# Suction-side pool cleaner

## Who and why
Owners of private pools want the floor cleaned unattended, using the filter pump they already have.

## Goals
- 60,000 cleaners a year, at a works cost of €45 or less, packed.
- Runs on the pump's suction alone, with no electricity in the water.
- Works at 130 to 190 L/min and withstands 0.3 bar of suction.
- Travels by itself on tile, plaster and liner, and over floor fittings 5 mm high.
- Turns both ways, at least three turns in three minutes, without twisting its hose.
- Swallows leaves, grit and stones up to 25 mm. The owner clears a jam with a household screwdriver.
- Settles the right way up when dropped in.

## Limits
- At most 460 mm wide, 370 mm long and 280 mm high.
- At most 4 kg dry.
- Hauled out full of water by its handle: 100 N upward.
- Picked up dry by one side edge: 35 N upward.
- Chlorinated or salt water at 10 to 35 °C, and sun at the poolside.
- 1,800 hours of running: three seasons of 150 days at 4 hours.

## Must fit
- The male end of the standard 38 mm (1½ in) pool hose, 38.1 mm across, pushed in by hand.
- The wide cuff of our own leader hose, pushed over a taper of 45 mm at the tip and 50 mm at the base.

## How we work
- We mould and assemble pool fittings. Our largest press closes with 450 tonnes.
- Assembly is a hand line with no gluing station. Metal parts come from outside, so each one must earn its place.

# The design

## What the suction has to do

One stream of water must hold the cleaner down, move it, steer it and carry the dirt. I plan on 150 L/min, with 0.15 bar across the drive in normal running and 0.3 bar when it stalls.

Hold-down comes from low pressure under the belly. I estimate 400 Pa. Over the 132 × 216 mm between the flap rods that is 11 N, and the side wings bring it to about 20 N. Weight under water adds an estimated 1.5 N.

The other load cases are the 100 N handle lift, the 35 N edge lift and a blocked foot.

## Four choices that set the layout

| Question | Taken | Alternative | Why it loses |
|---|---|---|---|
| Travel | Two rocking pods with feet, driven by eccentrics | Wheels | The pods' upper pace is 12.2 m/min. On 100 mm wheels that is 39 rpm, or 16:1 down from 630 rpm: two gear stages in dirty water |
| Rotor | Vanes that fold | Fixed blades | Leaving 25 mm beyond the tips in a 94 mm bore gives a tip radius of 22 mm, less than the hub's 24 mm |
| Skirt | Hinged wings and flaps | One fixed skirt moulded with the body | 410 × 320 mm at 0.4 t/cm² needs 525 t; the press has 450 t |
| Steering and timer | Stacked behind the turbine | Above it, or in line behind it | Above adds 90 mm to a height of 247; the timer behind the steering adds 73 mm to a length of 328. Both break the limits |

The shell, at 292 × 320 mm, needs at most 374 t. The 410 mm span already gives the hold-down I need, so I leave the rest of the allowed width unused.

## A turbine that lets stones through

The rotor sits 5 mm off-centre in its chamber. Eight vanes stand open where water rises and fold on the way back. The channel beside the hub is 28 mm, and the throat's neck is also 28 mm, so a round stone that passes the neck also fits the channel.

- Open vanes reach a radius of 50.5 mm and folded ones 42 mm. Volume per turn: π × 49.6 × (50.5² − 42²) = 123 cm³.
- Torque at 0.15 bar, less 15 % for friction: 15,000 Pa × 123 cm³ / 2π × 0.85 = 0.25 N·m.
- At 630 rpm the rotor takes 77 L/min, about half the flow. The rest slips past.

The hub is moulded over a 9.525 mm stainless shaft, which runs in two 608 bearings with acetal races. At 0.3 bar it stalls at 0.5 N·m. The free pod takes about 0.05 of that, which leaves 0.45 N·m for a blocked one, so its eccentric pushes with 0.45 / 0.003 = 150 N. The near bearing carries 127 N at 20 mm from the eccentric, which bends the shaft to 30 MPa.

## From a 3 mm throw to a step

Two eccentrics, 180° apart, run between pairs of rollers on A-frames. A throw of 3 mm on a 60 mm arm rocks each pod 2.9° each way.

- **Torque needed:** each pod presses one foot at a time with half of 21.5 N, at up to 105 mm, where the rear shoe touches: 1.1 N·m.
- **Torque given:** 0.25 N·m shared by two eccentrics is 42 N each, or 2.5 N·m on the 60 mm arm.

Each leg leans, so its sole touches 14 mm behind a pivot that is 30 mm up. Load swings the foot back by up to 20° and pushes the body ahead. A light spring returns the foot when it lifts. I count on 4 to 7 N of thrust, to be tested.

Each A-frame ends in a 12 mm tapered square, and one screw draws the pod onto it. This needs no glue and, when new, leaves no play.

## Turning under a hose that will not twist

The hose pushes into a cone that turns freely in a bush. A small reversing water turbine drives the cone through 4 × 4 × 10 = 160:1, so the body turns under the hose.

Suction pulls the 36.4 mm journal down with 0.03 MPa × 1,041 mm² = 31 N. At a radius of 17 mm and friction of 0.2 to 0.3 that costs 0.11 to 0.16 N·m. I expect 0.6 N·m at the cone.

Scrubbing loaded shoes round on the spot would take about 21 N × 0.13 m × 0.5 = 1.4 N·m, which the cone does not have. The cleaner must turn as it steps: 20 °/s at 21 steps a second is 1° a step, about 2 mm at a foot. Soft shoes and play have to take that up.

A notched cam opens one of two ports. Its impeller turns at an estimated 450 rpm through five 4:1 stages, so the cam takes 137 s a turn. It times two turns one way and one the other, with straight runs between.

## Pieces for a moulding shop

At 60,000 a year nearly everything is moulded. Main walls are about 3 mm, and most tall faces have at least 0.55° of draft. Side cores are kept to pieces that need cross holes, such as the turbine case and the chassis.

| Pieces | Material | Process |
|---|---|---|
| Shell, cover, top panel | ASA, for the sun | Injection moulded |
| Bumper, wings, rear screen | PP | Injection moulded |
| Middle bodies, chassis, turbine case and plate, steering case, timer case and lid, throat cover, bezels | ABS | Injection moulded |
| Pods and their plates | ABS | Injection moulded, then welded together |
| Hub, vanes, gears, impeller, steering turbine, cam, rollers, bushes, saddles, feet, bearing caps, adjuster | Acetal, which runs in water without grease | Injection moulded; cap seats bored |
| A-frames | PP-GF30 | Injection moulded |
| Hose cone | Copolyester | Injection moulded |
| Shoes, flaps, pod plugs | TPU | Injection moulded |
| Floats | Closed-cell foam | Moulded |
| Turbine shaft, flap rods | Stainless 316 | Turned |
| Flap springs; foot springs | Stainless 316 | Wound; coiled |

The cost aim decides how pieces are shared. One A-frame serves both sides, one saddle moulding is both halves of the middle bearing, and one foot serves four places. The hose socket, journal and 120-tooth gear are a single moulding.

Bearings, rivets, clips, pins, the washer and 32 tapping screws are bought. Metal is kept for slender shafts and pins, bearing balls, springs and fastenings, where plastic would bend, wear or creep. The cleaner itself holds no hoses or cables.

## Putting it together, and opening it again

1. Build the turbine and the timer, and lay them in the lower body with the floats and screen.
2. Fit steering, bush, gears and cone to the upper body.
3. Screw cover and top panel to the shell, then add the upper body, the lower body and the bumper from below.
4. Build up the chassis with its rockers, flaps, pods and wings. Offer it up with the forks round the eccentrics.
5. Hook in the throat cover and drive its one screw.

That screw gives the owner access to a jam. Worn shoes pull off their feet. The timer's lid lifts off with the cam once the bodies are apart.

## Check against the brief

- **Volume:** at a shot a minute each large mould runs 1,000 hours a year. The hand line is to be timed.
- **Cost:** not costed. Shared mouldings serve it. Pieces, welding, hand work and packing have to be added up against the €45.
- **Suction only:** met; there is no electrical part.
- **130 to 190 L/min, 0.3 bar:** to be tested. I estimate that the turbine's side plate lifts 0.5 to 0.7 mm at its foot, in a rebate 2.7 mm deep.
- **Floors and 5 mm fittings:** to be tested.
- **Three turns in three minutes, both ways:** to be tested; the gearing gives three in 137 s. The cone lets the hose stay untwisted.
- **25 mm stones:** missed for hard stones. The passages are 28 mm or more, but the front flap opens only to 11 mm above the floor and the belly stands at 12 mm, so a larger stone does not reach the throat. Before release, the open flap and a channel in the belly must clear the floor by more than 25 mm as far as the throat, and the rockers' axle must rise together with the turbine, because its middle bearing hangs 26 mm above the floor and leaves too little for the channel's roof. None of this is in the model yet: it still has the low flap, axle and turbine, and no such channel. The loss of hold-down has to be worked out. Passage through the moving vanes is to be tested, and a stone can still wedge there; if one does, the vanes need wider gaps. Leaves and grit are to be tested too.
- **Clearing a jam:** one cross-head screw opens the throat. Reaching a stone in the turbine through its 32 mm inlet is to be tested.
- **Settles upright:** to be tested. Foam under the top panel and in the body provides the lift.
- **Size:** met, 410 × 328 × 247 mm against 460 × 370 × 280 mm.
- **Mass:** met, 3.6 kg dry of the 4 kg allowed.
- **Handle, 100 N:** the rear cover screws take 100 × 109 / 42 = 260 N, or 130 N each, and their threads see 1.7 MPa. The handle and the shell under it are to be tested.
- **Edge, 35 N:** to be tested on wing lugs and hooks.
- **Water and sun:** to be tested. Springs of 301 or 304 would pit first in salt water, so all six are 316, like the other metal parts. That wire is weaker: the front flap's spring, wound up by 33 + 20°, sees about 900 MPa, and its tensile strength is 1,500 or so. Fatigue is not in that sum, and has to be worked out for the flaps' swings and the foot springs' 68 million strokes. Thin and stressed, the springs are still the metal to watch in salt water.
- **1,800 hours:** to be tested; that is 68 million turns on unsealed bearings. Their load rating has yet to be compared with the 127 N of a blocked pod.
- **Hose fits:** met. The socket runs from 38.6 to 37.6 mm over 30 mm, so the 38.1 mm end seats half-way down, and the outside from 45 to 50 mm.

One more point stays open. A blocked pod twists its square with 9 N·m, about 25 MPa in the plastic, before the notch at its root, repeated stalls and creep are counted. They must be worked out before release, and the square made thicker if the PP-GF30 does not bear them. I accept one trade-off: a pod is welded shut, so a broken foot means a new pod.

design.py (build123d, millimetres) builds the pieces and their assembly, and ends with product, the parts list, where each made piece names the folder of its shop programs. Its other words: bodies: what moves as one, the first standing still; joins: how the copies of a body hold; joints: a tree, each at 0 in the pose drawn; flexible: thin and springy; stops: copies that meet at the end of a range; couples: gears, screws, belts and cables; followers: pushed along until they touch; springs: their two ends; order: each copy with the way it comes from, and how far; show: about six seconds of the product at work; set: formed after fitting; bends: pressed aside as the other moves; yearly: how many are made in a year; spec: the ratings, loads, sizes and flows of such a product; turn: leaves its place by turning; drives: what moves each axis; balances: it walks, flies, swims or balances. Part 1 of 3:

FILE: design.py
"""Walking suction pool cleaner with a hinged-vane turbine. The nose points to -y; y = 0 lies at the wing tips."""
from functools import cache
from math import acos, asin, atan2, cos, degrees, dist, hypot, pi, radians, sin, tan

from build123d import *

# ---------------------------------------------------------------- moulding and fastening
WALL = 3.2
DRAFT, LEAST_DRAFT = 0.6, 0.55
LAND = 2.8  # the straight part of a seat that grips
PLAY = 0.3
PRESS = 0.08
LEAD = 0.8  # the lead-in of a bore, peg or shaft end
SCREW, SCREW_PILOT, SCREW_CLEAR, SCREW_WELL = 4.2, 3.3, 4.8, 9
SMALL_SCREW, SMALL_PILOT, SMALL_CLEAR = 3.5, 2.7, 4
POD_SCREW, POD_PILOT, POD_CLEAR = 4.8, 3.7, 5.4
POST_D, POST_CORE, POST_GRIP = 9.5, 5.2, 19

# ---------------------------------------------------------------- the skin
# Each line that runs round the body is a B-spline. These are its poles on the right side, from nose to tail.
WAIST = [(0, -156, 48), (52, -154, 48), (90, -148, 52), (122, -128, 56), (137, -76, 59), (142, -14, 68), (146, 41, 78), (146, 74, 83),
         (145, 93, 86), (141, 116, 88), (127, 141, 88), (108, 153, 88), (85, 159, 88), (45, 164, 88), (0, 164, 88)]  # bumper to shell
SEAM = [(0, -147, 98), (47, -144, 99), (74, -134, 100), (93, -107, 109), (110, -67, 125), (121, -16, 141), (127, 41, 157), (129, 74, 165),
        (135, 91, 168), (130, 112, 168), (114, 134, 168), (97, 147, 168), (79, 154, 168), (43, 160, 168), (0, 160, 168)]  # shell to cover
CREASE = [(0, -143.5, 108.5), (34, -140.5, 110.5), (62, -131.5, 116.5), (80, -115, 128), (89, -84, 151),
          (95, -42, 177), (101, 15, 199), (103, 55, 207), (103, 77, 212), (99, 93, 216),
          (92, 102, 219), (83, 108, 221), (69, 113, 225), (38, 118, 228), (0, 118, 230)]  # flank to hood
WINDOW = [(0, -77, 175), (35, -75, 175), (59, -68, 177), (76, -60, 180), (85, -45, 186), (90, -17, 195), (92, 17, 199), (94, 46, 201),
          (94, 62, 205), (92, 79, 209), (86, 91, 211), (78, 97, 214), (65, 102, 217), (35, 107, 221), (0, 107, 222)]  # hood to top panel
HEM = [(0, -148, 23), (50, -146, 22), (88, -140, 20), (116, -125, 15), (132, -75, 17), (135, -14, 24), (138, 41, 26), (138, 74, 27),
       (137, 93, 28), (134, 114, 28), (123, 136, 28), (105, 146, 28), (83, 151, 28), (44, 154, 28), (0, 155, 28)]  # foot of the bumper
ROOF = [(0, -59), (35, -57), (62, -50), (81, -37), (95, -16), (105, 11), (111, 46), (114, 72),
        (115, 88), (113, 104), (101, 121), (88, 131), (70, 139), (40, 145), (0, 145)]  # the shell's flat roof under the cover
ROOF_Z, ROOF_SHOULDER = 173, (34, 67, 70)
# The cover's flank at the same stations, in per cent: how far in and up its shoulder lies, and how square it is.
SHOULDER = [(44, 53, 67), (44, 53, 67), (42, 55, 67), (38, 58, 67), (34, 62, 67), (32, 64, 67), (30, 66, 67), (24, 69, 68),
            (20, 74, 68), (22, 96, 82), (10, 104, 93), (33, 118, 100), (8, 130, 100), (8, 130, 100), (8, 130, 100)]
# The swage along the shell's side: its height in per cent, how far it stands out, and how far the field above it is sunk.
SWAGE = [(26, 0, 0), (26, 0, 0), (24, 0, 0), (21, 0.3, 0.3), (30, 2, 3), (50, 3.5, 2), (75, 5.5, 0.5), (88, 6, 0),
         (90, 0, 0), (90, 0, 0), (90, 0, 0), (90, 0, 0), (90, 0, 0), (90, 0, 0), (90, 0, 0)]
# Crown of the shell's side and of the hood in per cent of their height, and the foot of the cover's inner wall.
CROWN = [(4, 6, 166), (4, 6, 166), (4, 5.5, 168), (4, 5, 171), (3, 4, 175), (3, 2, 175), (2, 1, 175), (1, 0, 175),
         (1, 0, 175), (1, 0, 175), (1, 0, 175), (1, 0, 175), (0, 0, 175), (0, 0, 175), (0, 0, 175)]
SWAGE_RISE = 0.05
BUMPER_WALL, BUMPER_LIP = 3.8, 4.5
HANDLE_HALF, HANDLE_SPRING, HANDLE_ARCH = 79, 211, 219
HANDLE_RIBS = [(9 + 18 * k,) for k in range(4)]
VENT_AT, VENT_SIZE = (85, 112), (4.5, 9)
TABS, TAB_FOOT = [((38 * side, -141.7), (46 * side, -140.4)) for side in (1, -1)], 96.6
# Top panel along its middle: y, z, and how far that line sweeps back at x = 100.
PANEL_STEPS = [(-90, 166, 9), (-59, 183, 9), (-58.5, 184, 9), (-45, 189.5, 13), (-44.5, 190.5, 13), (-31, 195.5, 18), (125, 193, 0)]
PANEL_LINING, PANEL_WALL = [PANEL_STEPS[k] for k in (0, 1, 3, 5, 6)], 3
PANEL_RIM_Z, PANEL_RIM_FROM = 199, 4
PANEL_SLOT, PANEL_SLOT_W = ((82.5, 80.5), (76.5, 88.5)), 2  # a vent in each rear corner
AIR_HOLE = 3  # every hollow lets its air out
COLLAR_R, COLLAR_Z = 33, 203
BUMPER_NOSE = [(0, 26), (60, 25), (79, 23.5, 20), (101, 33, 4), (109.5, 32, 2), (112.5, 10)]  # x, z: notched over the front feet
BUMPER_ARCH = [(-96, 8), (-66, 40, 20), (60, 46, 60), (88, 44, 10), (92, 33), (180, 33)]  # y, z: arched over the wings
BUMPER_SCREWS = [(58, -126, 44), (119, 100, 82)]
COVER_SCREWS = [(102, 26, 182), (103, 68, 191)]
PANEL_SCREWS, PANEL_BOSS = [(66, -12), (42, 88)], 7.5
SHELL_SCREWS = [(85, -23), (58, 104)]
SHELL_DOWEL, DOWEL_D, DOWEL_REACH = (85, 45), 8, 13

# ---------------------------------------------------------------- middle bodies
FLOOR_Z, SPLIT_Z, DECK_Z = 54, 96, 150
MIDDLE = [(0, -95, 400), (87, -90, 52), (114, 15, 300), (104, 128, 34)]
MIDDLE_LIP, MIDDLE_LEAN = 1.8, 7
POCKET_X, POCKET_FRONT, POCKET_REAR = 62, -71, 33
BODY_SCREWS = [(78, -52), (87, 16), (80, 98)]
BODY_SCREW_Z = 62
FLOAT_D, FLOAT_Z, FLOAT_H = 38, 65.5, 26
HEAD_FLOAT_HALF, HEAD_FLOAT_FRONT, HEAD_FLOAT_REAR = 80, -48, 52
DECK_VENTS = [(30, -78.7), (72, 62)]
POD_STOP, POD_STOP_Z = (78, -72), 50.6
SCREEN_HALF, SCREEN_Z, SCREEN_Y, SCREEN_T = 50, 62, 125, 2.5
EXIT_HALF = 14
BRIDGE_W = 8

# ---------------------------------------------------------------- main turbine
AXLE_Y, AXLE_Z = -23, 36
THROAT_Y, PORT_D = 6, 32
CHAMBER_R, CHAMBER_OFFSET, CHAMBER_HALF, CASE_WALL = 47, 5, 25.8, 2.7
INLET_Z, CASE_LUG_Z = 44, 72
HUB_R, HUB_HALF, HUB_WEB, SOCKET_R, VANES = 24, 25, 3.4, 19, 8
VANE_LENGTH, VANE_ARCH, VANE_T, BEAD_D, BEAD_CORES, TIP_D = 33.5, 45, 2.2, 6, 4, 4
VANE_OPEN, VANE_FOLDED = 47, 88  # the chord's angle from the radius; open, the tip clears the wall between the ports by 0.8 to 1.5
THROW, ECCENTRIC_D, ECCENTRIC_END, ECCENTRIC_WALL, SPOKES = 3, 22, 52.5, 2.2, (22, 90, 158)
SHAFT_D, SHAFT_SHOULDER, SHAFT_END, SHAFT_LEAD = 9.525, 63, 71, 0.4  # 3/8 in bar
BEARING_BORE, BEARING_D, BEARING_W = 8, 22, 7  # 608
JOURNAL_D, RING_KNURL = BEARING_BORE + 0.005, 3  # k5 centres the acetal ring; a fine knurl keys it when it has grown by 0.03 in warm water
CAP_D, CAP_END, CAP_PEG, CAP_SEAT, CAP_LEAD = 28, 74.5, 4, BEARING_D - 0.05, 0.4
CAP_MOUTH, CAP_FLOOR = SHAFT_SHOULDER - 0.6, SHAFT_SHOULDER + BEARING_W
KNURL_HALF, OUTLET_GAP = 8, 2

# ---------------------------------------------------------------- chassis and rockers
CHASSIS_HALF, BELLY_Z = 66, 12
CHASSIS_SCREWS, CHASSIS_WELL = [(33, -77), (50, 43)], 12
HATCH_HALF, HATCH_FRONT, HATCH_REAR, HATCH_SCREW_Y = 41, -29, 55, 43
THROAT_MOUTH, THROAT_NECK = 36, 28  # the neck is no wider than the channel between the turbine's hub and its chamber
GROOVE_D, GROOVE_DEPTH, GROOVE_WAYS = 110, 1.2, (-17, 90, 197)
REAR_WINDOW = [(34, 71), (47, 80)]
SADDLE_HALF, SADDLE_LUG, SADDLE_REACH, SADDLE_PEG, SADDLE_PEG_X = 25, 4, 14, 4, 16
AXLE_D, INNER_AXLE_D, AXLE_START, AXLE_END = 17, 14, 14, 90
KEY_FLATS, KEY_CORNER, KEY_TAPER = 12, 1.5, 1  # the axle's square end
FORK_X, FORK_T, FORK_BOSS = 53, 4, 60
ROLLER_D, ROLLER_X, ROLLER_W, ROLLER_PIN, RIVET_SHANK = 24, 40.5, 12, 7, 4
ROLLER_REACH = ECCENTRIC_D / 2 + ROLLER_D / 2 + 0.1
ROCKER_ARM = SPLIT_Z - AXLE_Z
ROCK = degrees(asin(THROW / ROCKER_ARM))
BUSH_D, BUSH_FLATS, BUSH_FLANGE = 23.5, 22, 28

# ---------------------------------------------------------------- flaps
FLAP_Z, FRONT_FLAP_Y, REAR_FLAP_Y = 40, -104, 112
FLAP_HALF, FLAP_BACK, FLAP_T, FLAP_SWING, FLAP_LEAN = 61.5, 6.5, 3, 20, 45
# A flap's outer face from its rod: toward the throat, up, radius. The rear one meets steps edge first, so it ends in a ramp as high as the belly.
FLAP_KNEE = [(-FLAP_BACK, 0, 0), (-FLAP_BACK, -29, 20)]
FRONT_FLAP = [*FLAP_KNEE, (22, -38.5, 0)]
REAR_FLAP = [*FLAP_KNEE, (17, -35.5, 20), (36, BELLY_Z - FLAP_Z, 0)]
ROD_D, ROD_LENGTH, ROD_LEAD = 3.5, 138, 0.3
CLIP_GROOVE, CLIP_SLOT, CLIP_D, CLIP_T, CLIP_X = 2.3, 0.7, 6, 0.6, CHASSIS_HALF + 0.1  # DIN 6799 size 2.3
BAR_Z, BAR_WIDTH, BEZEL_PEG_X = 48, 17, 45
COIL_R, COILS, COIL_PITCH, LONG_LEG, SHORT_LEG = 2.6, 7.25, 1.4, 23, 12
FRONT_WIRE, FRONT_PRELOAD, REAR_WIRE, REAR_PRELOAD = 1.1, 33, 1.2, 14
ADJUSTER_Y, ADJUSTER_D, ADJUSTER_FLATS = 92, 3.8, (2.2, 3.8, 5.4)
ADJUSTER_Z = FLAP_Z + COIL_R + REAR_WIRE / 2 + ADJUSTER_FLATS[1]
ADJUSTER_CAM_HALF, ADJUSTER_CAM_WALL, ADJUSTER_BACKING_X = 5, 2.4, -3

# ---------------------------------------------------------------- pods, feet and wings
POD_IN, POD_OUT, POD_WALL, SOLE_Z = 70, 109, 3, 7
POD_SIDE = [(-121, 42.6, 8), (-122, SOLE_Z, 6), (62, SOLE_Z, 30), (100, 13, 20), (122, 18, 10),
            (122, 42, 11), (68, 47.5, 200), (-28, 51.5, 200)]
FEET_Y, FOOT_Z, FOOT_SWING, BARREL_R, TRUNNION_D = (-112, 68), 30, 20, 9, 6.5
FOOT_HALF = 14.3  # the shoe folds into the pod, and clears its walls by more than the foot's side play
TRUNNION_BOSS, TRUNNION_REACH = 10.8, 6  # the bearings of a foot reach into its barrel
TOE_FRONT, TOE_REAR, SHOE_T, SHOE_RIM = 5.2, 30.8, 4, 1.3
TOE_GRIP, TOE_BARB, SOLE_CENTRE = 3, 0.6, 14  # the shoe's dovetail, and how far behind the pivot its sole touches
FOOT_X = (POD_IN + POD_OUT) / 2
SEAT, SEAT_ANGLE = (19, -13), 75  # the foot spring's seat, from the pivot
FOOT_SPRING_D, FOOT_WIRE, FOOT_COILS, FOOT_FITTED, FOOT_FREE = 7, 0.5, 11, 17, 21  # it only returns the foot
HEEL = [(TOE_REAR - TOE_BARB, SHOE_T + TOE_GRIP - FOOT_Z), (25, -14.6)]
POD_BOSS, PLUG_D, PLUG_BORE, PLUG_H, PLUG_SHANK = 18, 20, 13, 8, 10
POD_LIPS, POD_VENTS = [(-95, 18), (100, 20)], [(-2, 43.6), (80, 41.5)]
HINGE_X, HINGE_Z, HINGE_D, HOOKS_Y, HOOK_W, HOOK_T, WING_SLIDE, WING_LIFT = 112.8, 21, 7, (-46, 36), 5, 3, 8, 15
LUG_T, LUG_H, STOP_RIBS_Y = 3.4, 22, (-51, 0, 31)
LUGS_Y = (AXLE_Y + (PLUG_D + LUG_T) / 2 + 0.2, 8, 24)
WING_TIP, WING_TOP_Z, WING_SLOPE = (205, -2, 3), 23, 4
RIM_RISE = 2.3, 0.6  # degrees toward the root and the tail: the root's corners clear the floor when the pod rocks and its feet fold
WING_RIM = [(100, -86), (140, -82), (170, -67), (195, -38), WING_TIP[:2], (199, 34), (181, 63), (150, 84), (100, 98)]
WING_TOP = [(100, -63), (138, -57), (167, -47), (189, -30), (198, -2), (193, 28), (176, 59), (148, 82), (100, 93)]
WING_FIELD = [(122, -52, 2), (140, -41, 20), (177, -28, 9), (178, 34, 24), (150, 66, 20), (122, 74, 2)]
WING_RIBS = [[(151, -2), (151, 30), (144, 56)], [(160, -4), (160, 27), (154, 50)], [(168, -5), (169, 22), (165, 40)]]
WING_ROOT = [(HINGE_X, -72), (124, -86), (124, -100), (90, -100), (90, 110), (124, 110), (124, 93), (HINGE_X, 83)]
SKID_X, SKIDS_Y, WEAR_RIBS_Y = 196, (-23, -9, 5, 19), (-9, -2, 5, 12)

# ---------------------------------------------------------------- steering and its timer
CONE_TOP, CONE_TIP_R, CONE_BASE_R, CONE_SKIRT_R = 247, 22.5, 25, 28.5  # outside, the taper for the wide cuff of the maker's own leader hose
HOSE_D, HOSE_DEPTH, HOSE_TAPER = 38.1, 30, 1  # taper socket for the male end of the 38 mm (1 1/2 in) pool hose, which has that size at half depth
CONE_FOOT, CONE_BORE, CONE_JOURNAL_R = DECK_Z + 2.6, 32, 18.2
PINION, WHEEL, CONE_TEETH, SHIFT = 12, 48, 120, 0.3
STEER_MODULE, TIMER_MODULE = 1, 0.8
STEER_Y, STEER_R, STEER_FLOOR, STEER_BLADES, STEER_SCREW_X, STEER_PIN = 74, 36, 115, 20, 49, 4
STEER_POST, STEER_EAR = 8, 12.6
GEAR_Z, GEAR_STEP, GEAR_FACE, GEAR_RECESS, CONE_GEAR_Z, CONE_GEAR_FACE = DECK_Z + 1, 6, 5, 3, 164, 4
SPINDLE_PINS_Z, SPINDLE_PIN_LENGTH = (148.5, 151.4), 20
STEER_PIN_Z, STEER_PIN_LENGTH, STEER_TOP = STEER_FLOOR + 1.5, 50, GEAR_Z + GEAR_FACE + 0.5
BLADE_ROOT, PORT_X, PORT_HALF, NOZZLE_Z = 27, (12, 20), 5, (120, 132)
BUSH_R, BUSH_COLLAR, BUSH_TOP, BUSH_KEY = 21.2, 161, 184, 1.7
# The timer stands off the middle, so the right port lies over the cam's inner track and the left one over its outer track.
TIMER_X, CAM_Y, CAM_R, CAM_Z, INNER_TRACK, OUTER_TRACK = 4.5, 70, 26, 111.7, 7.5, 16.8
CAM_NOTCHES = [(INNER_TRACK, 90, 40), (OUTER_TRACK, 90, 50), (OUTER_TRACK, 0, 25)]  # track, middle, width
TIMER_HALF, TIMER_TOP, TIMER_PIN, TIMER_PIN_Z, TIMER_PIN_LENGTH, TIMER_SHAFT = 24.5, 107, 3, 58.5, 50, 8
TIMER_Z, TIMER_STEP, TIMER_FACE, TIMER_STAGES = 82, 5, 3, 5
IMPELLER_R, IMPELLER_Z, IMPELLER_BLADES = 18, 63, 10
TIMER_OUTLET, TIMER_OUTLET_D, LID_PEGS = (-13, 54), 6, [(21, 48.5), (19, 100)]
STEER_GAP, TIMER_GAP = STEER_MODULE * (PINION + WHEEL) / 2, TIMER_MODULE * (PINION + WHEEL) / 2
CONE_GAP = STEER_MODULE * (PINION + CONE_TEETH) / 2
IMPELLER_Y = CAM_Y + TIMER_GAP
FIRST_SPINDLE_ANGLE = -12
TRAY_Z = FLOOR_Z + WALL
CEILING_Z = DECK_Z - 3
UP = Vector(0, 0, 1)


# ================================================================ plane geometry
def polar(r, angle, centre=(0, 0)):
    return centre[0] + r * cos(radians(angle)), centre[1] + r * sin(radians(angle))


def turned(point, angle, centre=(0, 0)):
    return polar(hypot(*point), degrees(atan2(point[1], point[0])) + angle, centre)


def bearing_of(a, b):
    return degrees(atan2(b[1] - a[1], b[0] - a[0]))


def box(x0, x1, y0, y1, r=0):
    return [(x0, y0, r), (x1, y0, r), (x1, y1, r), (x0, y1, r)]


def square(flats, r, centre=(0, 0)):
    return box(centre[0] - flats / 2, centre[0] + flats / 2, centre[1] - flats / 2, centre[1] + flats / 2, r)


def strip(a, b, width):
    way = bearing_of(a, b)
    return [polar(width / 2, way + side, end) for end, side in ((a, -90), (b, -90), (b, 90), (a, 90))]


def paired(spots):
    """Each place on the right, and its twin on the left."""
    return [(side * x, *rest) for x, *rest in spots for side in (1, -1)]


def whole(half):
    """A symmetric outline from its right half."""
    return [*half, *[(-x, *rest) for x, *rest in reversed(half) if x]]


def outline(corners, inset=0):
    """Sketch of a polygon; a corner is (x, y) or (x, y, radius)."""
    corners = [(Vector(c[0], c[1]), c[2] if len(c) > 2 else 0) for c in corners]
    if sum(a.cross(b).Z for (a, _), (b, _) in zip(corners, corners[1:] + corners[:1])) < 0:
        corners.reverse()
    arcs = []
    for k, (point, radius) in enumerate(corners):
        come, go = (point - corners[k - 1][0]).normalized(), (corners[(k + 1) % len(corners)][0] - point).normalized()
        bend = atan2(come.cross(go).Z, come.dot(go))
        inward = UP.cross(come + go).normalized()
        point += inward * (inset / cos(bend / 2))
        hand = 1 if bend > 0 else -1
        radius = max(radius - hand * inset, 0) if radius else 0
        reach = radius * abs(tan(bend / 2))
        arcs.append((point - come * reach, point + inward * (hand * radius * (1 / cos(bend / 2) - 1)), point + go * reach))
    edges = []
    for arc, following in zip(arcs, arcs[1:] + arcs[:1]):
        if (arc[0] - arc[2]).length > 1e-6:
            edges.append(Edge.make_three_point_arc(*arc))
        edges.append(Edge.make_line(arc[2], following[0]))
    return Face(Wire(edges))


def teeth(module, count, shift):
    """Sketch of a 20 degree spur gear with backlash for moulded teeth; a tooth lies on +x."""
    pitch = module * count / 2
    base, tip, root = pitch * cos(radians(20)), pitch + module * (1 + shift), pitch - module * (1.35 - shift)
    involute = lambda a: tan(a) - a
    half = lambda r: degrees((pi / 2 + 2 * shift * tan(radians(20)) - 0.09) / count + involute(radians(20)) - involute(acos(min(base / r, 1))))
    foot = max(base, root)
    flank = [foot, (2 * foot + tip) / 3, tip]
    edges = []
    for k in range(count):
        at, following = 360 * k / count, 360 * (k + 1) / count
        edges += [Edge.make_three_point_arc(*[polar(r, at - half(r)) for r in flank]),
                  Edge.make_line(polar(tip, at - half(tip)), polar(tip, at + half(tip))),
                  Edge.make_three_point_arc(*[polar(r, at + half(r)) for r in reversed(flank)])]
        start, end = polar(foot, at + half(foot)), polar(foot, following - half(foot))
        if foot > root:
            edges.append(Edge.make_three_point_arc(start, polar(root, (at + following) / 2), end))
        else:
            edges.append(Edge.make_line(start, end))
    return Face(Wire(edges))


def meshed(turn, driver, follower, count):
    """The angle at which a wheel of so many teeth meshes with a pinion that stands at turn."""
    line = bearing_of(driver, follower)
    return line + 180 + 180 / count - (turn - line) * PINION / count


# ================================================================ features of a moulding that is drawn along z
def prism(corners, z0, z1, inset=0, draft=DRAFT):
    """The outline at z0, extruded to z1 and narrowing by the draft."""
    sketch, rise = outline(corners, inset), UP * abs(z1 - z0)
    solid = Solid.extrude_taper(sketch, rise, draft) if draft else Solid.extrude(sketch, rise)
    return Pos(0, 0, z0) * (solid if z1 > z0 else solid.mirror(Plane.XY))


def taper(spot, d, root, tip, draft=DRAFT):
    """A round of diameter d at its tip that widens to its root by the draft."""
    plane, height = Plane((spot[0], spot[1], root), x_dir=(1, 0, 0), z_dir=(0, 0, tip - root)), abs(tip - root)
    return Solid.make_cone(d / 2 + height * tan(radians(draft)), d / 2, height, plane) if draft else Solid.make_cylinder(d / 2, height, plane)


def across(corners, x0, x1):
    """A side view (y, z), extruded along x."""
    return Solid.extrude(Plane.YZ.offset(x0) * outline(corners), (x1 - x0, 0, 0))


def along(corners, y0, y1):
    """A front view (x, z), extruded along y."""
    return Solid.extrude(Plane.XZ.offset(-y0) * outline(corners), (0, y1 - y0, 0))


def rod(d, start, end):
    return Solid.make_cylinder(d / 2, dist(start, end), Plane(start, z_dir=Vector(end) - Vector(start)))


def feature(solids, within, mode):
    add((Compound(solids) & within).solids() if within else solids, mode=mode)


def pad(corners, root, tip, inset=0, draft=DRAFT, within=None):
    feature([prism(corners, root, tip, inset, draft)], within, Mode.ADD)


def pocket(corners, mouth, floor, inset=0, draft=DRAFT, within=None):
    feature([prism(corners, mouth, floor, inset, draft)], within, Mode.SUBTRACT)


def boss(spots, d, root, tip, draft=DRAFT, within=None):
    feature([taper(spot, d, root, tip, draft) for spot in spots], within, Mode.ADD)


def hole(spots, d, mouth, floor, draft=0):
    feature([taper(spot, d, mouth, floor, draft) for spot in spots], None, Mode.SUBTRACT)


def lead_in(spots, d, mouth, way):
    """The chamfer of a bore that runs up (1) or down (-1) from its mouth."""
    hole(spots, d, mouth, mouth + way * LEAD, 40)


def lathe(profile, centre=(0, 0), mode=Mode.ADD):
    """A section (r, z), revolved about an upright axis."""
    return revolve(Pos(*centre) * (Plane.XZ * outline(profile)), Axis((*centre, 0), UP), mode=mode)


def gear(module, count, shift, z0, z1, draft=0):
    extrude(Pos(0, 0, z0) * teeth(module, count, shift), z1 - z0, dir=UP, taper=draft)


def screw_post(spots, top, foot, d=POST_D, core=POST_CORE, within=None):
    """A hanging post with a pilot hole in its foot, cored out from above."""
    boss(spots, d, top, foot, within=within)
    hole(spots, core, top + 1, foot + POST_GRIP, DRAFT)
    hole(spots, SCREW_PILOT, foot, foot + POST_GRIP)


ORIGIN = [(0, 0)]


# ================================================================ sculpted skins: bands of rings that run round the body
def spread(half, mirrored=False):
    """The closed B-spline of a row of poles, at two points to a span."""
    poles = [Vector(p) for p in (whole(half) if mirrored else half + half[-2:0:-1])]
    weights = [((1 - t) ** 3, 3 * t ** 3 - 6 * t * t + 4, 3 * t * (1 + t - t * t) + 1, t ** 3) for t in (0, 0.5)]
    return [sum((poles[(k + j - 1) % len(poles)] * (w / 6) for j, w in enumerate(four)), Vector()) for k in range(len(poles)) for four in weights]


def ring(half):
    return spread(half, mirrored=True)


def heading(points):
    return [(points[(k + 1) % len(points)] - points[k - 1]).normalized() for k in range(len(points))]


def moved(points, out=0, up=0):
    """A ring moved outward in plan, and up."""
    return [p + way.cross(UP).normalized() * out + UP * up for p, way in zip(points, heading(points))]


def level(points, z):
    return [Vector(p.X, p.Y, z) for p in points]


def normals(band):
    out = []
    for k, points in enumerate(band):
        if len(band) > 2 and k in (0, len(band) - 1):
            step = 1 if k == 0 else -1
            climb = [(b * 4 - a * 3 - c) * step for a, b, c in zip(points, band[k + step], band[k + 2 * step])]
        else:
            climb = [b - a for a, b in zip(band[max(k - 1, 0)], band[min(k + 1, len(band) - 1)])]
        out.append([way.cross(rise).normalized() for way, rise in zip(heading(points), climb)])
    return out


def crowned(start, end, crowns, shares):
    """The ring that lies at shares of the way from start to end, on a surface that bulges by crowns per cent."""
    middle = [(a + b) / 2 for a, b in zip(start, end)]
    return [a + (b - a) * t + way.cross(b - a).normalized() * ((b - a).length * crown / 25 * t * (1 - t))
            for a, b, way, crown, t in zip(start, end, heading(middle), crowns, shares)]


def rounded(start, end, shoulders, count):
    """A band of rings from start to end that rounds a shoulder."""
    band = []
    for t in (k / (count - 1) for k in range(count)):
        band.append([])
        for a, b, s in zip(start, end, shoulders):
            corner = a + Vector((b.X - a.X) * s.X, (b.Y - a.Y) * s.X, (b.Z - a.Z) * s.Y) / 100
            near, far = a + (corner - a) * (s.Z / 100), b + (corner - b) * (s.Z / 100)
            band[-1].append(a * (1 - t) ** 3 + near * (3 * t * (1 - t) ** 2) + far * (3 * t * t * (1 - t)) + b * t ** 3)
    return band


def sunk(bands, depth, roofed=False):
    """The bands at a depth under their surface, mitred where they meet each other or a flat roof."""
    ways = [normals(band) for band in bands]
    beyond = [way[0] for way in ways[1:]] + [[UP] * len(bands[0][0]) if roofed else ways[-1][-1]]
    mitres = [ways[0][0], *([(a + b) / (1 + a.dot(b)) for a, b in zip(way[-1], after)] for way, after in zip(ways, beyond))]
    return [[[p - (n + (m0 - n0) * (1 - t) + (m1 - n1) * t) * depth for p, n, n0, n1, m0, m1 in zip(points, way[k], way[0], way[-1], first, last)]
             for k, points in enumerate(band) for t in [k / (len(band) - 1)]]
            for band, way, first, last in zip(bands, ways, mitres, mitres[1:])]


def spans(points):
    """A ring as the poles of cubic spans that meet smoothly."""
    at = lambda k: points[k % len(points)]
    handle = lambda k: ((at(k + 1) - at(k - 1)) * 8 - at(k + 2) + at(k - 2)) / 18
    return [[at(k), at(k) + handle(k), at(k + 2) - handle(k + 2), at(k + 2)] for k in range(0, len(points), 2)]


def through(*points):
    """The poles of the curve that passes through two, three or four evenly spaced points."""
    if len(points) == 3:
        a, b, c = points
        return [a, b * 2 - (a + c) / 2, c]
    if len(points) == 4:
        a, b, c, d = points
        return [a, (b * 18 - a * 5 - c * 9 + d * 2) / 6, (c * 18 - d * 5 - b * 9 + a * 2) / 6, d]
    return list(points)


def skinned(bands, lids=()):
    """The solid inside flat lids and bands of rings, each band lofted span by span."""
    faces = [Face.make_bezier_surface([through(*column) for column in zip(*span)]) for band in bands for span in zip(*map(spans, band))]
    faces += [Face(Wire([Edge.make_bezier(*span) for span in spans(points)])) for points in lids]
    return Solid(Shell(faces)).fix()


@cache
def cover_bands():
    crown, window = spread(CROWN), ring(WINDOW)
    flank = rounded(ring(SEAM), ring(CREASE), spread(SHOULDER), 7)
    hood = [crowned(ring(CREASE), window, [c.Y for c in crown], [t] * len(crown)) for t in (0, 0.5, 1)]
    return [flank[:4], flank[3:], hood, [window, window_wall([c.Z for c in crown])]]


def window_wall(heights, inset=0):
    """A ring on the cover's inner wall, which leans in by one degree."""
    window = ring(WINDOW)
    return [Vector(p.X, p.Y, z) - way.cross(UP).normalized() * (inset + (p.Z - z) * tan(radians(1)))
            for p, way, z in zip(window, heading(window), heights)]


@cache
def shell_bands():
    waist, seam, swage, crowns = ring(WAIST), moved(ring(SEAM), up=-PLAY), spread(SWAGE), [c.X for c in spread(CROWN)]

    def side(shares, proud):
        points = crowned(waist, seam, crowns, shares)
        return [p + way.cross(UP).normalized() * d for p, way, d in zip(points, heading(points), proud)]

    belt = [side([s.X / 100 * t for s in swage], [s.Y * t for s in swage]) for t in (0, 0.5, 1)]
    field = [side([(s.X / 100 + SWAGE_RISE) * (1 - t) + t for s in swage], [-s.Z * (1 - t) for s in swage]) for t in (0, 0.5, 1)]
    ledge = [p - n * (WALL + 1) for p, n in zip(seam, normals(cover_bands()[0])[0])]
    dome = rounded(ledge, level(ring(ROOF), ROOF_Z), [Vector(ROOF_SHOULDER)] * len(ledge), 4)
    return [belt, [belt[-1], field[0]], field, [seam, ledge], dome]


# ================================================================ the outside
def make_shell():
    bands = shell_bands()
    lining, middle = sunk(bands, WALL, roofed=True), sunk(bands, WALL / 2, roofed=True)
    skirt = level(middle[0][0], 0)
    inside = skinned([[skirt, middle[0][0]], *middle], [skirt, middle[-1][-1]])
    with BuildPart() as shell:
        add(skinned([*bands, *lining, [bands[0][0], lining[0][0]]], [bands[-1][-1], lining[-1][-1]]))
        # posts for the bumper, and bosses for the upper body
        posts = paired(BUMPER_SCREWS)
        feature([taper((x, y), POST_D + 1, ROOF_Z, z) for x, y, z in posts], inside, Mode.ADD)
        add([taper((x, y), POST_CORE + 1, ROOF_Z + 1, z + POST_GRIP - 4) + taper((x, y), SCREW_PILOT, z, z + POST_GRIP, 0) for x, y, z in posts],
            mode=Mode.SUBTRACT)
        boss(paired(SHELL_SCREWS), POST_D, ROOF_Z - 1, DECK_Z)
        hole(paired(SHELL_SCREWS), SCREW_PILOT, DECK_Z, ROOF_Z - WALL)
        # two dowels find the upper body before the gears' pins reach their holes
        nose, r = DECK_Z - DOWEL_REACH, DOWEL_D / 2
        for spot in paired([SHELL_DOWEL]):
            lathe([(0, nose - 3), (r - 1.6, nose - 3), (r - 0.13, nose), (r + 0.22, ROOF_Z - 1), (0, ROOF_Z - 1)], spot)
        hole(paired([SHELL_DOWEL]), 3.6, ROOF_Z, nose + 1, DRAFT)
        # the roof lets the cone through and lets air out
        hole([(0, THROAT_Y)], 2 * (CONE_SKIRT_R + 1), ROOF_Z, ROOF_Z - WALL, DRAFT)
        pocket(box(-22, 22, 82, 100, 6), ROOF_Z, ROOF_Z - WALL)
        # it holds the steering turbine and the spindle gears down, and shuts their pins in
        wheel_tops = [STEER_TOP, GEAR_Z + 2 * GEAR_STEP, GEAR_Z + 3 * GEAR_STEP]
        pin_tops = [STEER_PIN_Z + STEER_PIN_LENGTH, *(z + SPINDLE_PIN_LENGTH for z in SPINDLE_PINS_Z)]
        for spot, wheel_top, pin_top in zip([STEER_AT, *SPINDLES], wheel_tops, pin_tops):
            boss([spot], 8, ROOF_Z - 1, wheel_top + PLAY)
            hole([spot], STEER_PIN + 0.15, wheel_top + PLAY, pin_top + PLAY)
            lead_in([spot], STEER_PIN + 0.15, wheel_top + PLAY, 1)
        hole([STEER_AT, SPINDLES[0]], 4, ROOF_Z, ROOF_Z - 2.5)
        hole(paired(PANEL_SCREWS), SMALL_CLEAR, ROOF_Z + 1, ROOF_Z - WALL - 1, DRAFT)
        # hollow towers carry the cover's screws
        towers = paired(COVER_SCREWS)
        add([taper((x, y), 11, ROOF_Z - 2.5, z) for x, y, z in towers])
        add([taper((x, y), 7.4, 165, z - WALL) + taper((x, y), SMALL_CLEAR, z - WALL - 1, z) for x, y, z in towers], mode=Mode.SUBTRACT)
        add([prism(strip(*[(x, y - 1.5) for x, y in tab], 5), TAB_FOOT + 3.5, TAB_FOOT - PLAY, -0.5, 3) for tab in TABS], mode=Mode.SUBTRACT)
    return shell.part


def handle_opening():
    """The arch under the handle; it widens downward and toward the tail."""
    arches = []
    for y, half in ((84, HANDLE_HALF - 1), (170, HANDLE_HALF + 4)):
        left, right = (-half, y, HANDLE_SPRING), (half, y, HANDLE_SPRING)
        sides = Wire.make_polygon([left, (-half - 3, y, 150), (half + 3, y, 150), right], close=False)
        arches.append(Wire([*sides.edges(), Edge.make_three_point_arc(right, (0, y, HANDLE_ARCH), left)]))
    return Solid.make_loft(arches, ruled=True)


def section_of(bands, x=None, y=None):
    """The side view (y, z) of the handle's bands at x, or the front view (x, z) of the right rail's at y."""
    past = lambda p: x - p.X if y is None else p.Y - y
    section = []
    for points in [points for band in bands for points in band[:-1]] + [bands[-1][-1]]:
        a, b = next((a, b) for a, b in zip(points, points[1:]) if past(a) < 0 <= past(b))
        p = a + (b - a) * (past(a) / (past(a) - past(b)))
        section.append((p.Y, p.Z) if y is None else (p.X, p.Z))
    return section


def cover_tabs():
    return [prism(strip(*tab, 1.8), TAB_FOOT + 3, TAB_FOOT, draft=3) for tab in TABS]


def cover_hood():
    bands = cover_bands()
    lining, middle = sunk(bands, WALL), sunk(bands, WALL / 2)
    with BuildPart() as cover:
        add(skinned([*bands, *lining, [bands[0][0], lining[0][0]], [bands[-1][-1], lining[-1][-1]]]))
        # finger ribs under the handle, and screw bosses under the side rails
        add([prism(box(x - 1.2, x + 1.2, 95, 170), 245, 205) & across(section_of(middle, x=abs(x)), x - 2, x + 2) for x, in paired(HANDLE_RIBS)])
        add(handle_opening(), mode=Mode.SUBTRACT)
        bosses = [(taper((x, y), 7, 215, z) & along(section_of(middle, y=y), y - 6, y + 6)) - taper((x, y), SMALL_PILOT, z, z + 13.5, 0)
                  for x, y, z in COVER_SCREWS]
        add(bosses + [one.mirror(Plane.YZ) for one in bosses])
        for x, y in paired([VENT_AT]):
            pocket(box(x - VENT_SIZE[0] / 2, x + VENT_SIZE[0] / 2, y - VENT_SIZE[1] / 2, y + VENT_SIZE[1] / 2, 2), 235, 212, inset=-0.1)
    return cover.part


def make_cover():
    with BuildPart() as cover:
        add(cover_hood())
        add(cover_tabs())
    return cover.part


def panel_under(steps, drop):
    """All that lies under the top panel's swept side view."""
    top = lambda x: [(x, y + sweep * (x / 100) ** 2, z - drop) for y, z, sweep in steps]
    return Solid.make_loft([Wire.make_polygon([*top(x), (x, steps[-1][0], 140), (x, steps[0][0], 140)]) for x in (-100, 0, 100)])


def panel_plan(top, top_inset, bottom, bottom_inset):
    count = len(ring(WINDOW))
    rings = [window_wall([bottom] * count, bottom_inset), window_wall([top] * count, top_inset)]
    return skinned([rings], rings)


def make_top_panel():
    centre = (0, THROAT_Y)
    with BuildPart() as panel:
        # raised rim round the rear half, and the stepped deck inside it
        pad(box(-110, 110, PANEL_RIM_FROM, 120), 190, PANEL_RIM_Z, draft=10)
        add(panel_plan(PANEL_RIM_Z + 1, 2.2, 189, 6.5), mode=Mode.SUBTRACT)
        add(panel_under(PANEL_STEPS, 0))
        add(panel_plan(205, PLAY + 0.1, 160, PLAY + 0.1), mode=Mode.INTERSECT)
        add(panel_under(PANEL_LINING, PANEL_WALL) & panel_plan(200, 3.9, 155, 2.4), mode=Mode.SUBTRACT)
        add(across([(-100, 150), (-100, 166), (-72, 168), (-52, ROOF_Z + 1), (130, ROOF_Z + 1), (130, 150)], -110, 110), mode=Mode.SUBTRACT)
        # collar round the hose cone
        lathe([(0, 180), (COLLAR_R, 180), (COLLAR_R + 3.2, 194), (COLLAR_R + 1.6, COLLAR_Z), (0, COLLAR_Z)], centre)
        lathe([(0, 179), (COLLAR_R - 3, 179), (COLLAR_R, COLLAR_Z), (0, COLLAR_Z)], centre, Mode.SUBTRACT)
        boss(paired(PANEL_SCREWS), PANEL_BOSS, 193, ROOF_Z)
        hole(paired(PANEL_SCREWS), SMALL_PILOT, ROOF_Z, 191)
        for side in (1, -1):
            pocket(strip(*[(side * x, y) for x, y in PANEL_SLOT], PANEL_SLOT_W), PANEL_RIM_Z, 188)
    return panel.part


def make_head_float():
    # under the top panel, high enough to turn the cleaner feet down as it sinks
    base, plan = ROOF_Z + PLAY, box(-HEAD_FLOAT_HALF, HEAD_FLOAT_HALF, HEAD_FLOAT_FRONT, HEAD_FLOAT_REAR, 28)
    with BuildPart() as body:
        pad(plan, base, PANEL_RIM_Z, draft=2, within=panel_under(PANEL_LINING, PANEL_WALL + 0.2))
        hole([CONE_AT], 2 * (COLLAR_R + 3.5), PANEL_RIM_Z, base, 2)
        hole(paired(PANEL_SCREWS[:1]), PANEL_BOSS - 0.5, PANEL_RIM_Z, base, 1)
    return body.part


def make_bumper():
    waist = ring(WAIST)
    top, lip = moved(waist, PLAY), moved(waist, PLAY + BUMPER_WALL, -BUMPER_LIP)
    edge = moved(waist, BUMPER_WALL - 0.5, -1.2)
    apron = [crowned(ring(HEM), lip, [4] * len(lip), [t] * len(lip)) for t in (0, 0.5, 1)]
    lining = [moved(points, -BUMPER_WALL - 0.2, 0.5) for points in apron]
    middle = [moved(points, -BUMPER_WALL / 2) for points in apron]
    ends = [level(middle[0], 0), level(middle[-1], 100)]
    inside = skinned([[ends[0], middle[0]], middle, [middle[-1], ends[1]]], ends)
    with BuildPart() as bumper:
        add(skinned([apron, [lip, edge], [edge, top], [lining[-1], top], lining, [apron[0], lining[0]]]))
        # screw lugs, each tied to the wall by a rib
        lugs = paired(BUMPER_SCREWS)
        feature([prism(strip((x, y), polar(34, way, (x, y)), 3.4), 18, z - 2) for (x, y, z), way in zip(lugs, (-90, -90, 0, 180))], inside, Mode.ADD)
        add([taper((x, y), SCREW_WELL + 5.5, 18, z) for x, y, z in lugs])
        add([taper((x, y), SCREW_WELL, 17, z - 3.5) + taper((x, y), SCREW_CLEAR, z - 4, z) for x, y, z in lugs], mode=Mode.SUBTRACT)
        add(along(whole(BUMPER_NOSE), -170, -100), mode=Mode.SUBTRACT)
        add(across([*BUMPER_ARCH, (180, 8)], -160, 160), mode=Mode.SUBTRACT)
    return bumper.part


def journal_r(z):
    return CONE_JOURNAL_R + (z - CONE_FOOT) * tan(radians(LEAST_DRAFT))


def make_hose_cone():
    """One clear moulding: the hose's socket, a slim journal under it that keeps the suction's thrust small, and a skirt with the steering gear."""
    gear_top, stop, flare = CONE_GEAR_Z + CONE_GEAR_FACE, CONE_TOP - HOSE_DEPTH, HOSE_DEPTH / 2 * tan(radians(HOSE_TAPER))
    with BuildPart() as cone:
        gear(STEER_MODULE, CONE_TEETH, -SHIFT, CONE_GEAR_Z, gear_top, LEAST_DRAFT)
        lathe([(0, CONE_GEAR_Z), (CONE_SKIRT_R, CONE_GEAR_Z), (CONE_SKIRT_R, gear_top), (CONE_SKIRT_R - 0.4, 197, 2), (CONE_BASE_R, 199, 2),
               (CONE_TIP_R, CONE_TOP - 2.5), (CONE_TIP_R - 1, CONE_TOP), (0, CONE_TOP)])
        lathe([(CONE_SKIRT_R + 4, gear_top), (CONE_SKIRT_R + 6.4, gear_top), (CONE_SKIRT_R + 6.2, ROOF_Z - WALL - PLAY),
               (CONE_SKIRT_R + 4.2, ROOF_Z - WALL - PLAY)])
        lathe([(0, CONE_GEAR_Z), (CONE_SKIRT_R - 2.6, CONE_GEAR_Z), (CONE_SKIRT_R - 3.2, 195), (CONE_BASE_R - 2.5, 197.5),
               (CONE_BASE_R - 3.4, stop - 2.2), (0, stop - 2.2)], mode=Mode.SUBTRACT)
        # the journal stands on its end in the bush
        lathe([(0, CONE_FOOT), (CONE_JOURNAL_R - 0.4, CONE_FOOT), (journal_r(CONE_FOOT + 1), CONE_FOOT + 1), (journal_r(stop), stop), (0, stop)])
        hole(ORIGIN, CONE_BORE, stop, CONE_FOOT, LEAST_DRAFT)
        hole(ORIGIN, HOSE_D - 2 * flare, CONE_TOP, stop, HOSE_TAPER)
        lead_in(ORIGIN, HOSE_D, CONE_TOP, -1)
    return cone.part

# ================================================================ middle bodies
def bearing_seats(root, half_cut):
    """A box each side of the turbine pocket, with half seats for a bearing cap, its key and its peg."""
    for side in (1, -1):
        pad(box(side * (POCKET_X + 1), side * (CAP_END + 3.4), AXLE_Y - 21, AXLE_Y + 21), root, SPLIT_Z)
        pocket(box(side * (POCKET_X + 3.4), side * (CAP_END - 0.2), AXLE_Y - 17.8, AXLE_Y + 17.8), SPLIT_Z, root, inset=-0.4)
        add(rod(CAP_D + 0.2, (side * (POCKET_X - 2), AXLE_Y, SPLIT_Z), (side * CAP_END, AXLE_Y, SPLIT_Z)), mode=Mode.SUBTRACT)
        add(rod(CAP_PEG + 0.2, (side * (CAP_END - 1), AXLE_Y, SPLIT_Z), (side * (CAP_END + 5), AXLE_Y, SPLIT_Z)), mode=Mode.SUBTRACT)
        pocket(box(side * (POCKET_X - 2), side * (POCKET_X + 5), AXLE_Y - 17, AXLE_Y + 17), SPLIT_Z, SPLIT_Z + half_cut)


def make_lower_body():
    plan, well = whole(MIDDLE), box(-POCKET_X, POCKET_X, POCKET_FRONT, POCKET_REAR)
    with BuildPart() as body:
        # tray, with a lip that centres the upper body and a notch for the screen
        pad(plan, FLOOR_Z, SPLIT_Z + 2.5)
        pocket(plan, SPLIT_Z + 2.5, TRAY_Z, inset=WALL + 0.4)
        pocket(plan, SPLIT_Z + 2.5, SPLIT_Z, inset=MIDDLE_LIP - 0.2)
        for x, in paired([(SCREEN_HALF,)]):
            pad(box(x - 4, x + 4, SCREEN_Y - 3.6, SCREEN_Y + 1), TRAY_Z, SPLIT_Z)
        pocket(box(-SCREEN_HALF + 2.5, SCREEN_HALF - 2.5, SCREEN_Y - 5, SCREEN_Y + 5), SPLIT_Z + 3, SCREEN_Z)
        pocket(box(-SCREEN_HALF, SCREEN_HALF, SCREEN_Y - SCREEN_T / 2, SCREEN_Y + SCREEN_T / 2), SPLIT_Z, SCREEN_Z, inset=-0.5)
        # turbine pocket: its rear wall rises in a tongue to the floor of the steering case
        pad(well, TRAY_Z, SPLIT_Z, inset=-3.4)
        bearing_seats(TRAY_Z, -1.3)
        pocket(well, SPLIT_Z, FLOOR_Z, inset=-0.45)
        pad(box(-EXIT_HALF + PLAY, EXIT_HALF - PLAY, POCKET_REAR + 0.45, POCKET_REAR + 2.9), SPLIT_Z, STEER_FLOOR + 3)
        for wall, way, reach in ((POCKET_FRONT, 1, 9), (POCKET_REAR, -1, 7)):
            for x, in paired([(CASE_END + 1.2,)]):
                pad(box(x - 1.3, x + 1.3, wall - way, wall + reach * way), FLOOR_Z, SPLIT_Z)
            for x, in paired([(CHAMBER_HALF - 4,)]):
                pad(box(x - 1.3, x + 1.3, wall - way, wall + 4 * way), FLOOR_Z, CASE_LUG_Z - 1.5)
        # a bridge with a lead-in holds the foot of the side plate in its case against the inlet's pressure
        bridge = box(CASE_END + PLAY, CASE_END + PLAY + BRIDGE_W, POCKET_FRONT - 1, POCKET_REAR + 1)
        pad(bridge, FLOOR_Z, TRAY_Z - LEAD)
        pad(bridge, TRAY_Z - LEAD, TRAY_Z, inset=(WALL - LEAD) * tan(radians(DRAFT)), draft=40)
        # pocket and drain of the timer
        with Locations((TIMER_X, 0)):
            pad(TIMER_PLAN, TRAY_Z, TRAY_Z + 5, inset=-2.6)
            pocket(TIMER_PLAN, TRAY_Z + 5, TRAY_Z, inset=-PLAY)
            hole([TIMER_OUTLET], TIMER_OUTLET_D + 1, TRAY_Z, FLOOR_Z, DRAFT)
        # posts of the long screws, and bosses of the chassis
        posts = paired(BODY_SCREWS)
        boss(posts, SCREW_WELL + 5.5, TRAY_Z, FLOAT_Z)
        boss(posts, POST_D + 1, FLOAT_Z, SPLIT_Z)
        hole(posts, SCREW_WELL, FLOOR_Z, BODY_SCREW_Z, DRAFT)
        hole(posts, SCREW_CLEAR, SPLIT_Z, BODY_SCREW_Z, DRAFT)
        boss(paired(CHASSIS_SCREWS), POST_D, TRAY_Z, FLOOR_Z + 18)
        hole(paired(CHASSIS_SCREWS), SCREW_PILOT, FLOOR_Z, FLOOR_Z + 15.5)
        for side in (1, -1):
            for rib_y in (AXLE_Y - 19, AXLE_Y + 15):
                pad(strip((side * (CAP_END + 2), rib_y), (side * 104, rib_y), 2.4), TRAY_Z, TRAY_Z + 8, within=prism(plan, FLOOR_Z, SPLIT_Z, 2))
        # tongues keep the flap adjuster in its slots and back it beside its cam; a ledge keeps the front bezel down
        for x in (CHASSIS_HALF - 1.5, ADJUSTER_BACKING_X, 1.5 - CHASSIS_HALF):
            pad(box(x - 1.5, x + 1.5, ADJUSTER_Y - ADJUSTER_D / 2, ADJUSTER_Y + ADJUSTER_D / 2), FLOOR_Z, ADJUSTER_Z + ADJUSTER_D / 2 + 0.2)
        pad(box(-BEZEL_PEG_X - 5, BEZEL_PEG_X + 5, CHASSIS_FRONT, MIDDLE[0][1] + 9, 4), FLOOR_Z, TRAY_Z)
        # a pod that is leant on meets these stops before its fork is strained
        for x, y in paired([POD_STOP]):
            pad(box(x - 5, x + 5, y - 1.4, y + 1.4), FLOOR_Z, POD_STOP_Z)
    return body.part


def make_upper_body():
    plan, well = whole(MIDDLE), box(-POCKET_X, POCKET_X, POCKET_FRONT, POCKET_REAR)
    centre = [(0, THROAT_Y)]
    with BuildPart() as body:
        pad(plan, SPLIT_Z, DECK_Z, inset=MIDDLE_LIP, draft=MIDDLE_LEAN)
        pocket(plan, SPLIT_Z, CEILING_Z, inset=MIDDLE_LIP + WALL, draft=MIDDLE_LEAN)
        # turbine pocket, with the exit of the steering water in its rear wall
        pad(well, CEILING_Z, SPLIT_Z, inset=-3.4)
        bearing_seats(CEILING_Z, 1.3)
        pocket(well, SPLIT_Z, CEILING_Z, inset=-0.55)
        pocket(box(-EXIT_HALF, EXIT_HALF, POCKET_REAR - 2, POCKET_REAR + 6), SPLIT_Z, CEILING_Z, inset=-0.3)
        # outlet, and the collar of the cone bush
        boss(centre, 2 * (BUSH_R + 3), DECK_Z, BUSH_COLLAR)
        hole(centre, 2 * BUSH_R, BUSH_COLLAR, DECK_Z, DRAFT)
        pocket(box(-BUSH_KEY, BUSH_KEY, THROAT_Y - BUSH_R - 4, THROAT_Y - BUSH_R + 1), BUSH_COLLAR, BUSH_COLLAR - 4)
        hole(centre, PORT_D + 1, DECK_Z, CEILING_Z, DRAFT)
        # a hole and a slot for the shell's dowels
        x, y = SHELL_DOWEL
        r = DOWEL_D / 2 + 0.05
        hole([SHELL_DOWEL], 2 * r, DECK_Z, CEILING_Z, DRAFT)
        lead_in([SHELL_DOWEL], 2 * r, DECK_Z, -1)
        pocket(box(-x - r - 1, -x + r + 1, y - r, y + r, r - 0.1), DECK_Z, CEILING_Z, inset=-0.03)
        # seats of the spindle pins, and the way through for the steering pinion
        for k, spot in enumerate(SPINDLES):
            top = GEAR_Z + GEAR_RECESS + k * GEAR_STEP
            boss([spot], 8.4, DECK_Z, top)
            hole([spot], STEER_PIN - 0.05, top, SPINDLE_PINS_Z[k])
        hole([SPINDLES[1]], 3, CEILING_Z, SPINDLE_PINS_Z[1] - 2)
        hole([STEER_AT], 16, DECK_Z, CEILING_Z, DRAFT)
        hole(paired(DECK_VENTS), AIR_HOLE, DECK_Z, CEILING_Z, DRAFT)
        # screw posts
        screw_post(paired(BODY_SCREWS), DECK_Z - 1, SPLIT_Z)
        hole(paired(BODY_SCREWS), POST_CORE + 0.72, DECK_Z, DECK_Z - 1, DRAFT)
        boss(paired([(STEER_SCREW_X, STEER_Y)]), STEER_POST, CEILING_Z, STEER_FLOOR + 3)
        hole(paired([(STEER_SCREW_X, STEER_Y)]), SMALL_PILOT, STEER_FLOOR + 3, CEILING_Z)
        hole(paired(SHELL_SCREWS), SCREW_CLEAR, DECK_Z, CEILING_Z, DRAFT)
    return body.part


def make_float():
    with BuildPart() as body:
        lathe([(POST_D / 2 + 0.55, 0), (FLOAT_D / 2, 0), (FLOAT_D / 2 - 0.9, FLOAT_H, 3), (POST_D / 2 + 0.15, FLOAT_H)])
    return body.part


def make_rear_screen():
    height = SPLIT_Z - SCREEN_Z - 0.2
    with BuildPart() as screen:
        with BuildSketch(Plane.XY.offset(-SCREEN_T / 2)):
            Rectangle(2 * SCREEN_HALF - 0.2, height)
            with GridLocations(4.5, height / 2 - 1, 20, 2):
                SlotOverall(height / 2 - 4, 2, rotation=90, mode=Mode.SUBTRACT)
        extrude(amount=SCREEN_T)
    return screen.part


# ================================================================ main turbine, drawn along its shaft
SOCKET_ANGLES = [360 * (k + 0.5) / VANES for k in range(VANES)]


def socket_mouth():
    """The flared mouth of a vane's socket. Its leading flank is the stop that the working vane rests on; the other stops it folded."""
    arch = VANE_LENGTH / 2 / sin(radians(VANE_ARCH))

    def flank(chord, side, reach):
        way = VANE_ARCH - chord - degrees(reach / arch)
        touch = polar(arch + side * (VANE_T / 2 + 0.02), way + 90, polar(arch, VANE_ARCH - chord - 90, (SOCKET_R, 0)))
        return touch, way

    (leading, open_way), (trailing, _) = flank(VANE_OPEN, 1, 4.5), flank(VANE_FOLDED, -1, 7.5)
    folded_way = flank(VANE_FOLDED, -1, 4.5)[1]
    return [polar(-6.5, folded_way, trailing), polar(1.5, folded_way, trailing), polar(3, open_way, leading), polar(-3.5, open_way, leading)]


def make_turbine_hub():
    """Moulded over its shaft, which carries it from end to end, right under both eccentrics."""
    sockets = [polar(SOCKET_R, a) for a in SOCKET_ANGLES]
    with BuildPart() as hub:
        for side in (1, -1):
            end, web, tip, eccentric = side * HUB_HALF, side * HUB_WEB / 2, side * ECCENTRIC_END, [(0, side * THROW)]
            boss(ORIGIN, 2 * HUB_R - 0.5, 0, end)
            # cored between the sockets, and beside the eccentric
            for a in SOCKET_ANGLES:
                pocket([(*turned(p[:2], a - 180 / VANES - 2), p[2]) for p in box(9, HUB_R - 2.8, -1.8, 1.8, 1.7)], end, web)
            inside = taper((0, 0), 2 * SOCKET_R - 6, end, web) - [taper(spot, BEAD_D + 4.4, web, end) for spot in sockets]
            pocket(box(-HUB_R, HUB_R, side * 10, -side * HUB_R), end, web, within=inside)
            # the eccentric is a tube, which bears on the shaft with its near side and three spokes
            boss(eccentric, ECCENTRIC_D - 0.12, web, tip, LEAST_DRAFT)
            core = taper(eccentric[0], ECCENTRIC_D - 2 * ECCENTRIC_WALL - 1, tip, web, LEAST_DRAFT)
            spokes = [prism(strip((0, 0), polar(HUB_R, side * way), 3), web, tip) for way in SPOKES]
            pocket(box(-HUB_R, HUB_R, -side * 3.5, side * HUB_R), tip, web, within=core - spokes)
            hole(sockets, BEAD_D + 0.25, end, 0, LEAST_DRAFT)
            for a in SOCKET_ANGLES:
                pocket([turned(p, a) for p in socket_mouth()], end, 0, inset=-HUB_HALF * tan(radians(LEAST_DRAFT)), draft=LEAST_DRAFT)
        hole(ORIGIN, SHAFT_D, ECCENTRIC_END, -ECCENTRIC_END)
    return hub.part


def vane_arch():
    return Edge.make_three_point_arc((0, 0), (VANE_LENGTH / 2, VANE_LENGTH / 2 * tan(radians(VANE_ARCH / 2))), (VANE_LENGTH, 0))


def make_vane():
    """The root bead lies on z, the tip on +x."""
    half = HUB_HALF - 0.2
    with BuildPart() as vane:
        with BuildSketch(Plane.XY.offset(-half)):
            SlotArc(vane_arch(), VANE_T)
            Circle(BEAD_D / 2)
            with Locations((VANE_LENGTH, 0)):
                Circle(TIP_D / 2)
        extrude(amount=2 * half)
        # the root bead is cored out between ribs, on the side that bears no load
        for k in range(BEAD_CORES):
            z = 2 * half * ((k + 0.5) / BEAD_CORES - 0.5)
            add(Rot(-90, 0, 0) * prism(box(-1.4, 0.5, z - 4.7, z + 4.7, 0.8), BEAD_D / 2, -0.6, draft=2), mode=Mode.SUBTRACT)
    return vane.part


CHAMBER = [(CHAMBER_OFFSET, 0)]
CASE_END, PLATE_D = CHAMBER_HALF + CASE_WALL, 2 * CHAMBER_R + 2.2
PLATE_KEY = strip(polar(CHAMBER_R - 2, 135, CHAMBER[0]), polar(CHAMBER_R + CASE_WALL + 0.3, 135, CHAMBER[0]), 8)


def chamber():
    return taper(CHAMBER[0], 2 * CHAMBER_R, CASE_END, -CHAMBER_HALF, LEAST_DRAFT)


def case_ports():
    """The inlet from the throat and the outlet to the cone."""
    at = THROAT_Y - AXLE_Y
    return [Solid.make_cone(PORT_D / 2 - 0.3, PORT_D / 2 + 0.3, 56, Plane((at, 0, 0), x_dir=(0, 0, 1), z_dir=(0, way, 0))) for way in (1, -1)]


def case_drum():
    at = THROAT_Y - AXLE_Y
    with BuildPart() as drum:
        for side in (1, -1):
            boss(CHAMBER, 2 * (CHAMBER_R + CASE_WALL) - 0.4, 0, side * CASE_END)
            for reach in (POCKET_FRONT - AXLE_Y + PLAY, POCKET_REAR - AXLE_Y - PLAY):
                pad(box(0, reach, CASE_LUG_Z - SPLIT_Z - 1.7, CASE_LUG_Z - SPLIT_Z + 1.5), 0, side * CHAMBER_HALF)
        add(rod(PORT_D + 5.2, (at, INLET_Z - SPLIT_Z, 0), (at, CEILING_Z - SPLIT_Z - OUTLET_GAP, 0)))  # the gap draws the steering water
        add(chamber(), mode=Mode.SUBTRACT)
        hole(CHAMBER, PLATE_D + 2 * PLAY, CASE_END, CHAMBER_HALF)
        pocket(PLATE_KEY, CASE_END, CHAMBER_HALF, inset=-0.15, draft=0)
        hole(ORIGIN, ECCENTRIC_D + 2 * THROW + 2, -CHAMBER_HALF, -CASE_END, DRAFT)
    return drum.part


def make_turbine_case():
    with BuildPart() as case:
        add(case_drum())
        add(case_ports(), mode=Mode.SUBTRACT)
    return case.part


def make_side_plate():
    """Keyed into the case, and kept there by the ribs and the bridge of the turbine pocket."""
    with BuildPart() as plate:
        boss(CHAMBER, PLATE_D, CHAMBER_HALF, CASE_END, 0)
        pad(PLATE_KEY, CHAMBER_HALF, CASE_END, draft=0)
        hole(ORIGIN, ECCENTRIC_D + 2 * THROW + 2, CASE_END, CHAMBER_HALF, DRAFT)
    return plate.part


def make_turbine_shaft():
    """Knurled in the middle, where it keys into the hub that is moulded over it, and under each bearing ring."""
    journal, body, lead = JOURNAL_D / 2, SHAFT_D / 2, SHAFT_LEAD
    half = [(0, SHAFT_END), (journal - lead, SHAFT_END), (journal, SHAFT_END - lead), (journal, SHAFT_SHOULDER), (body, SHAFT_SHOULDER)]
    with BuildPart() as shaft:
        lathe(half + [(r, -z) for r, z in reversed(half)])
    return shaft.part
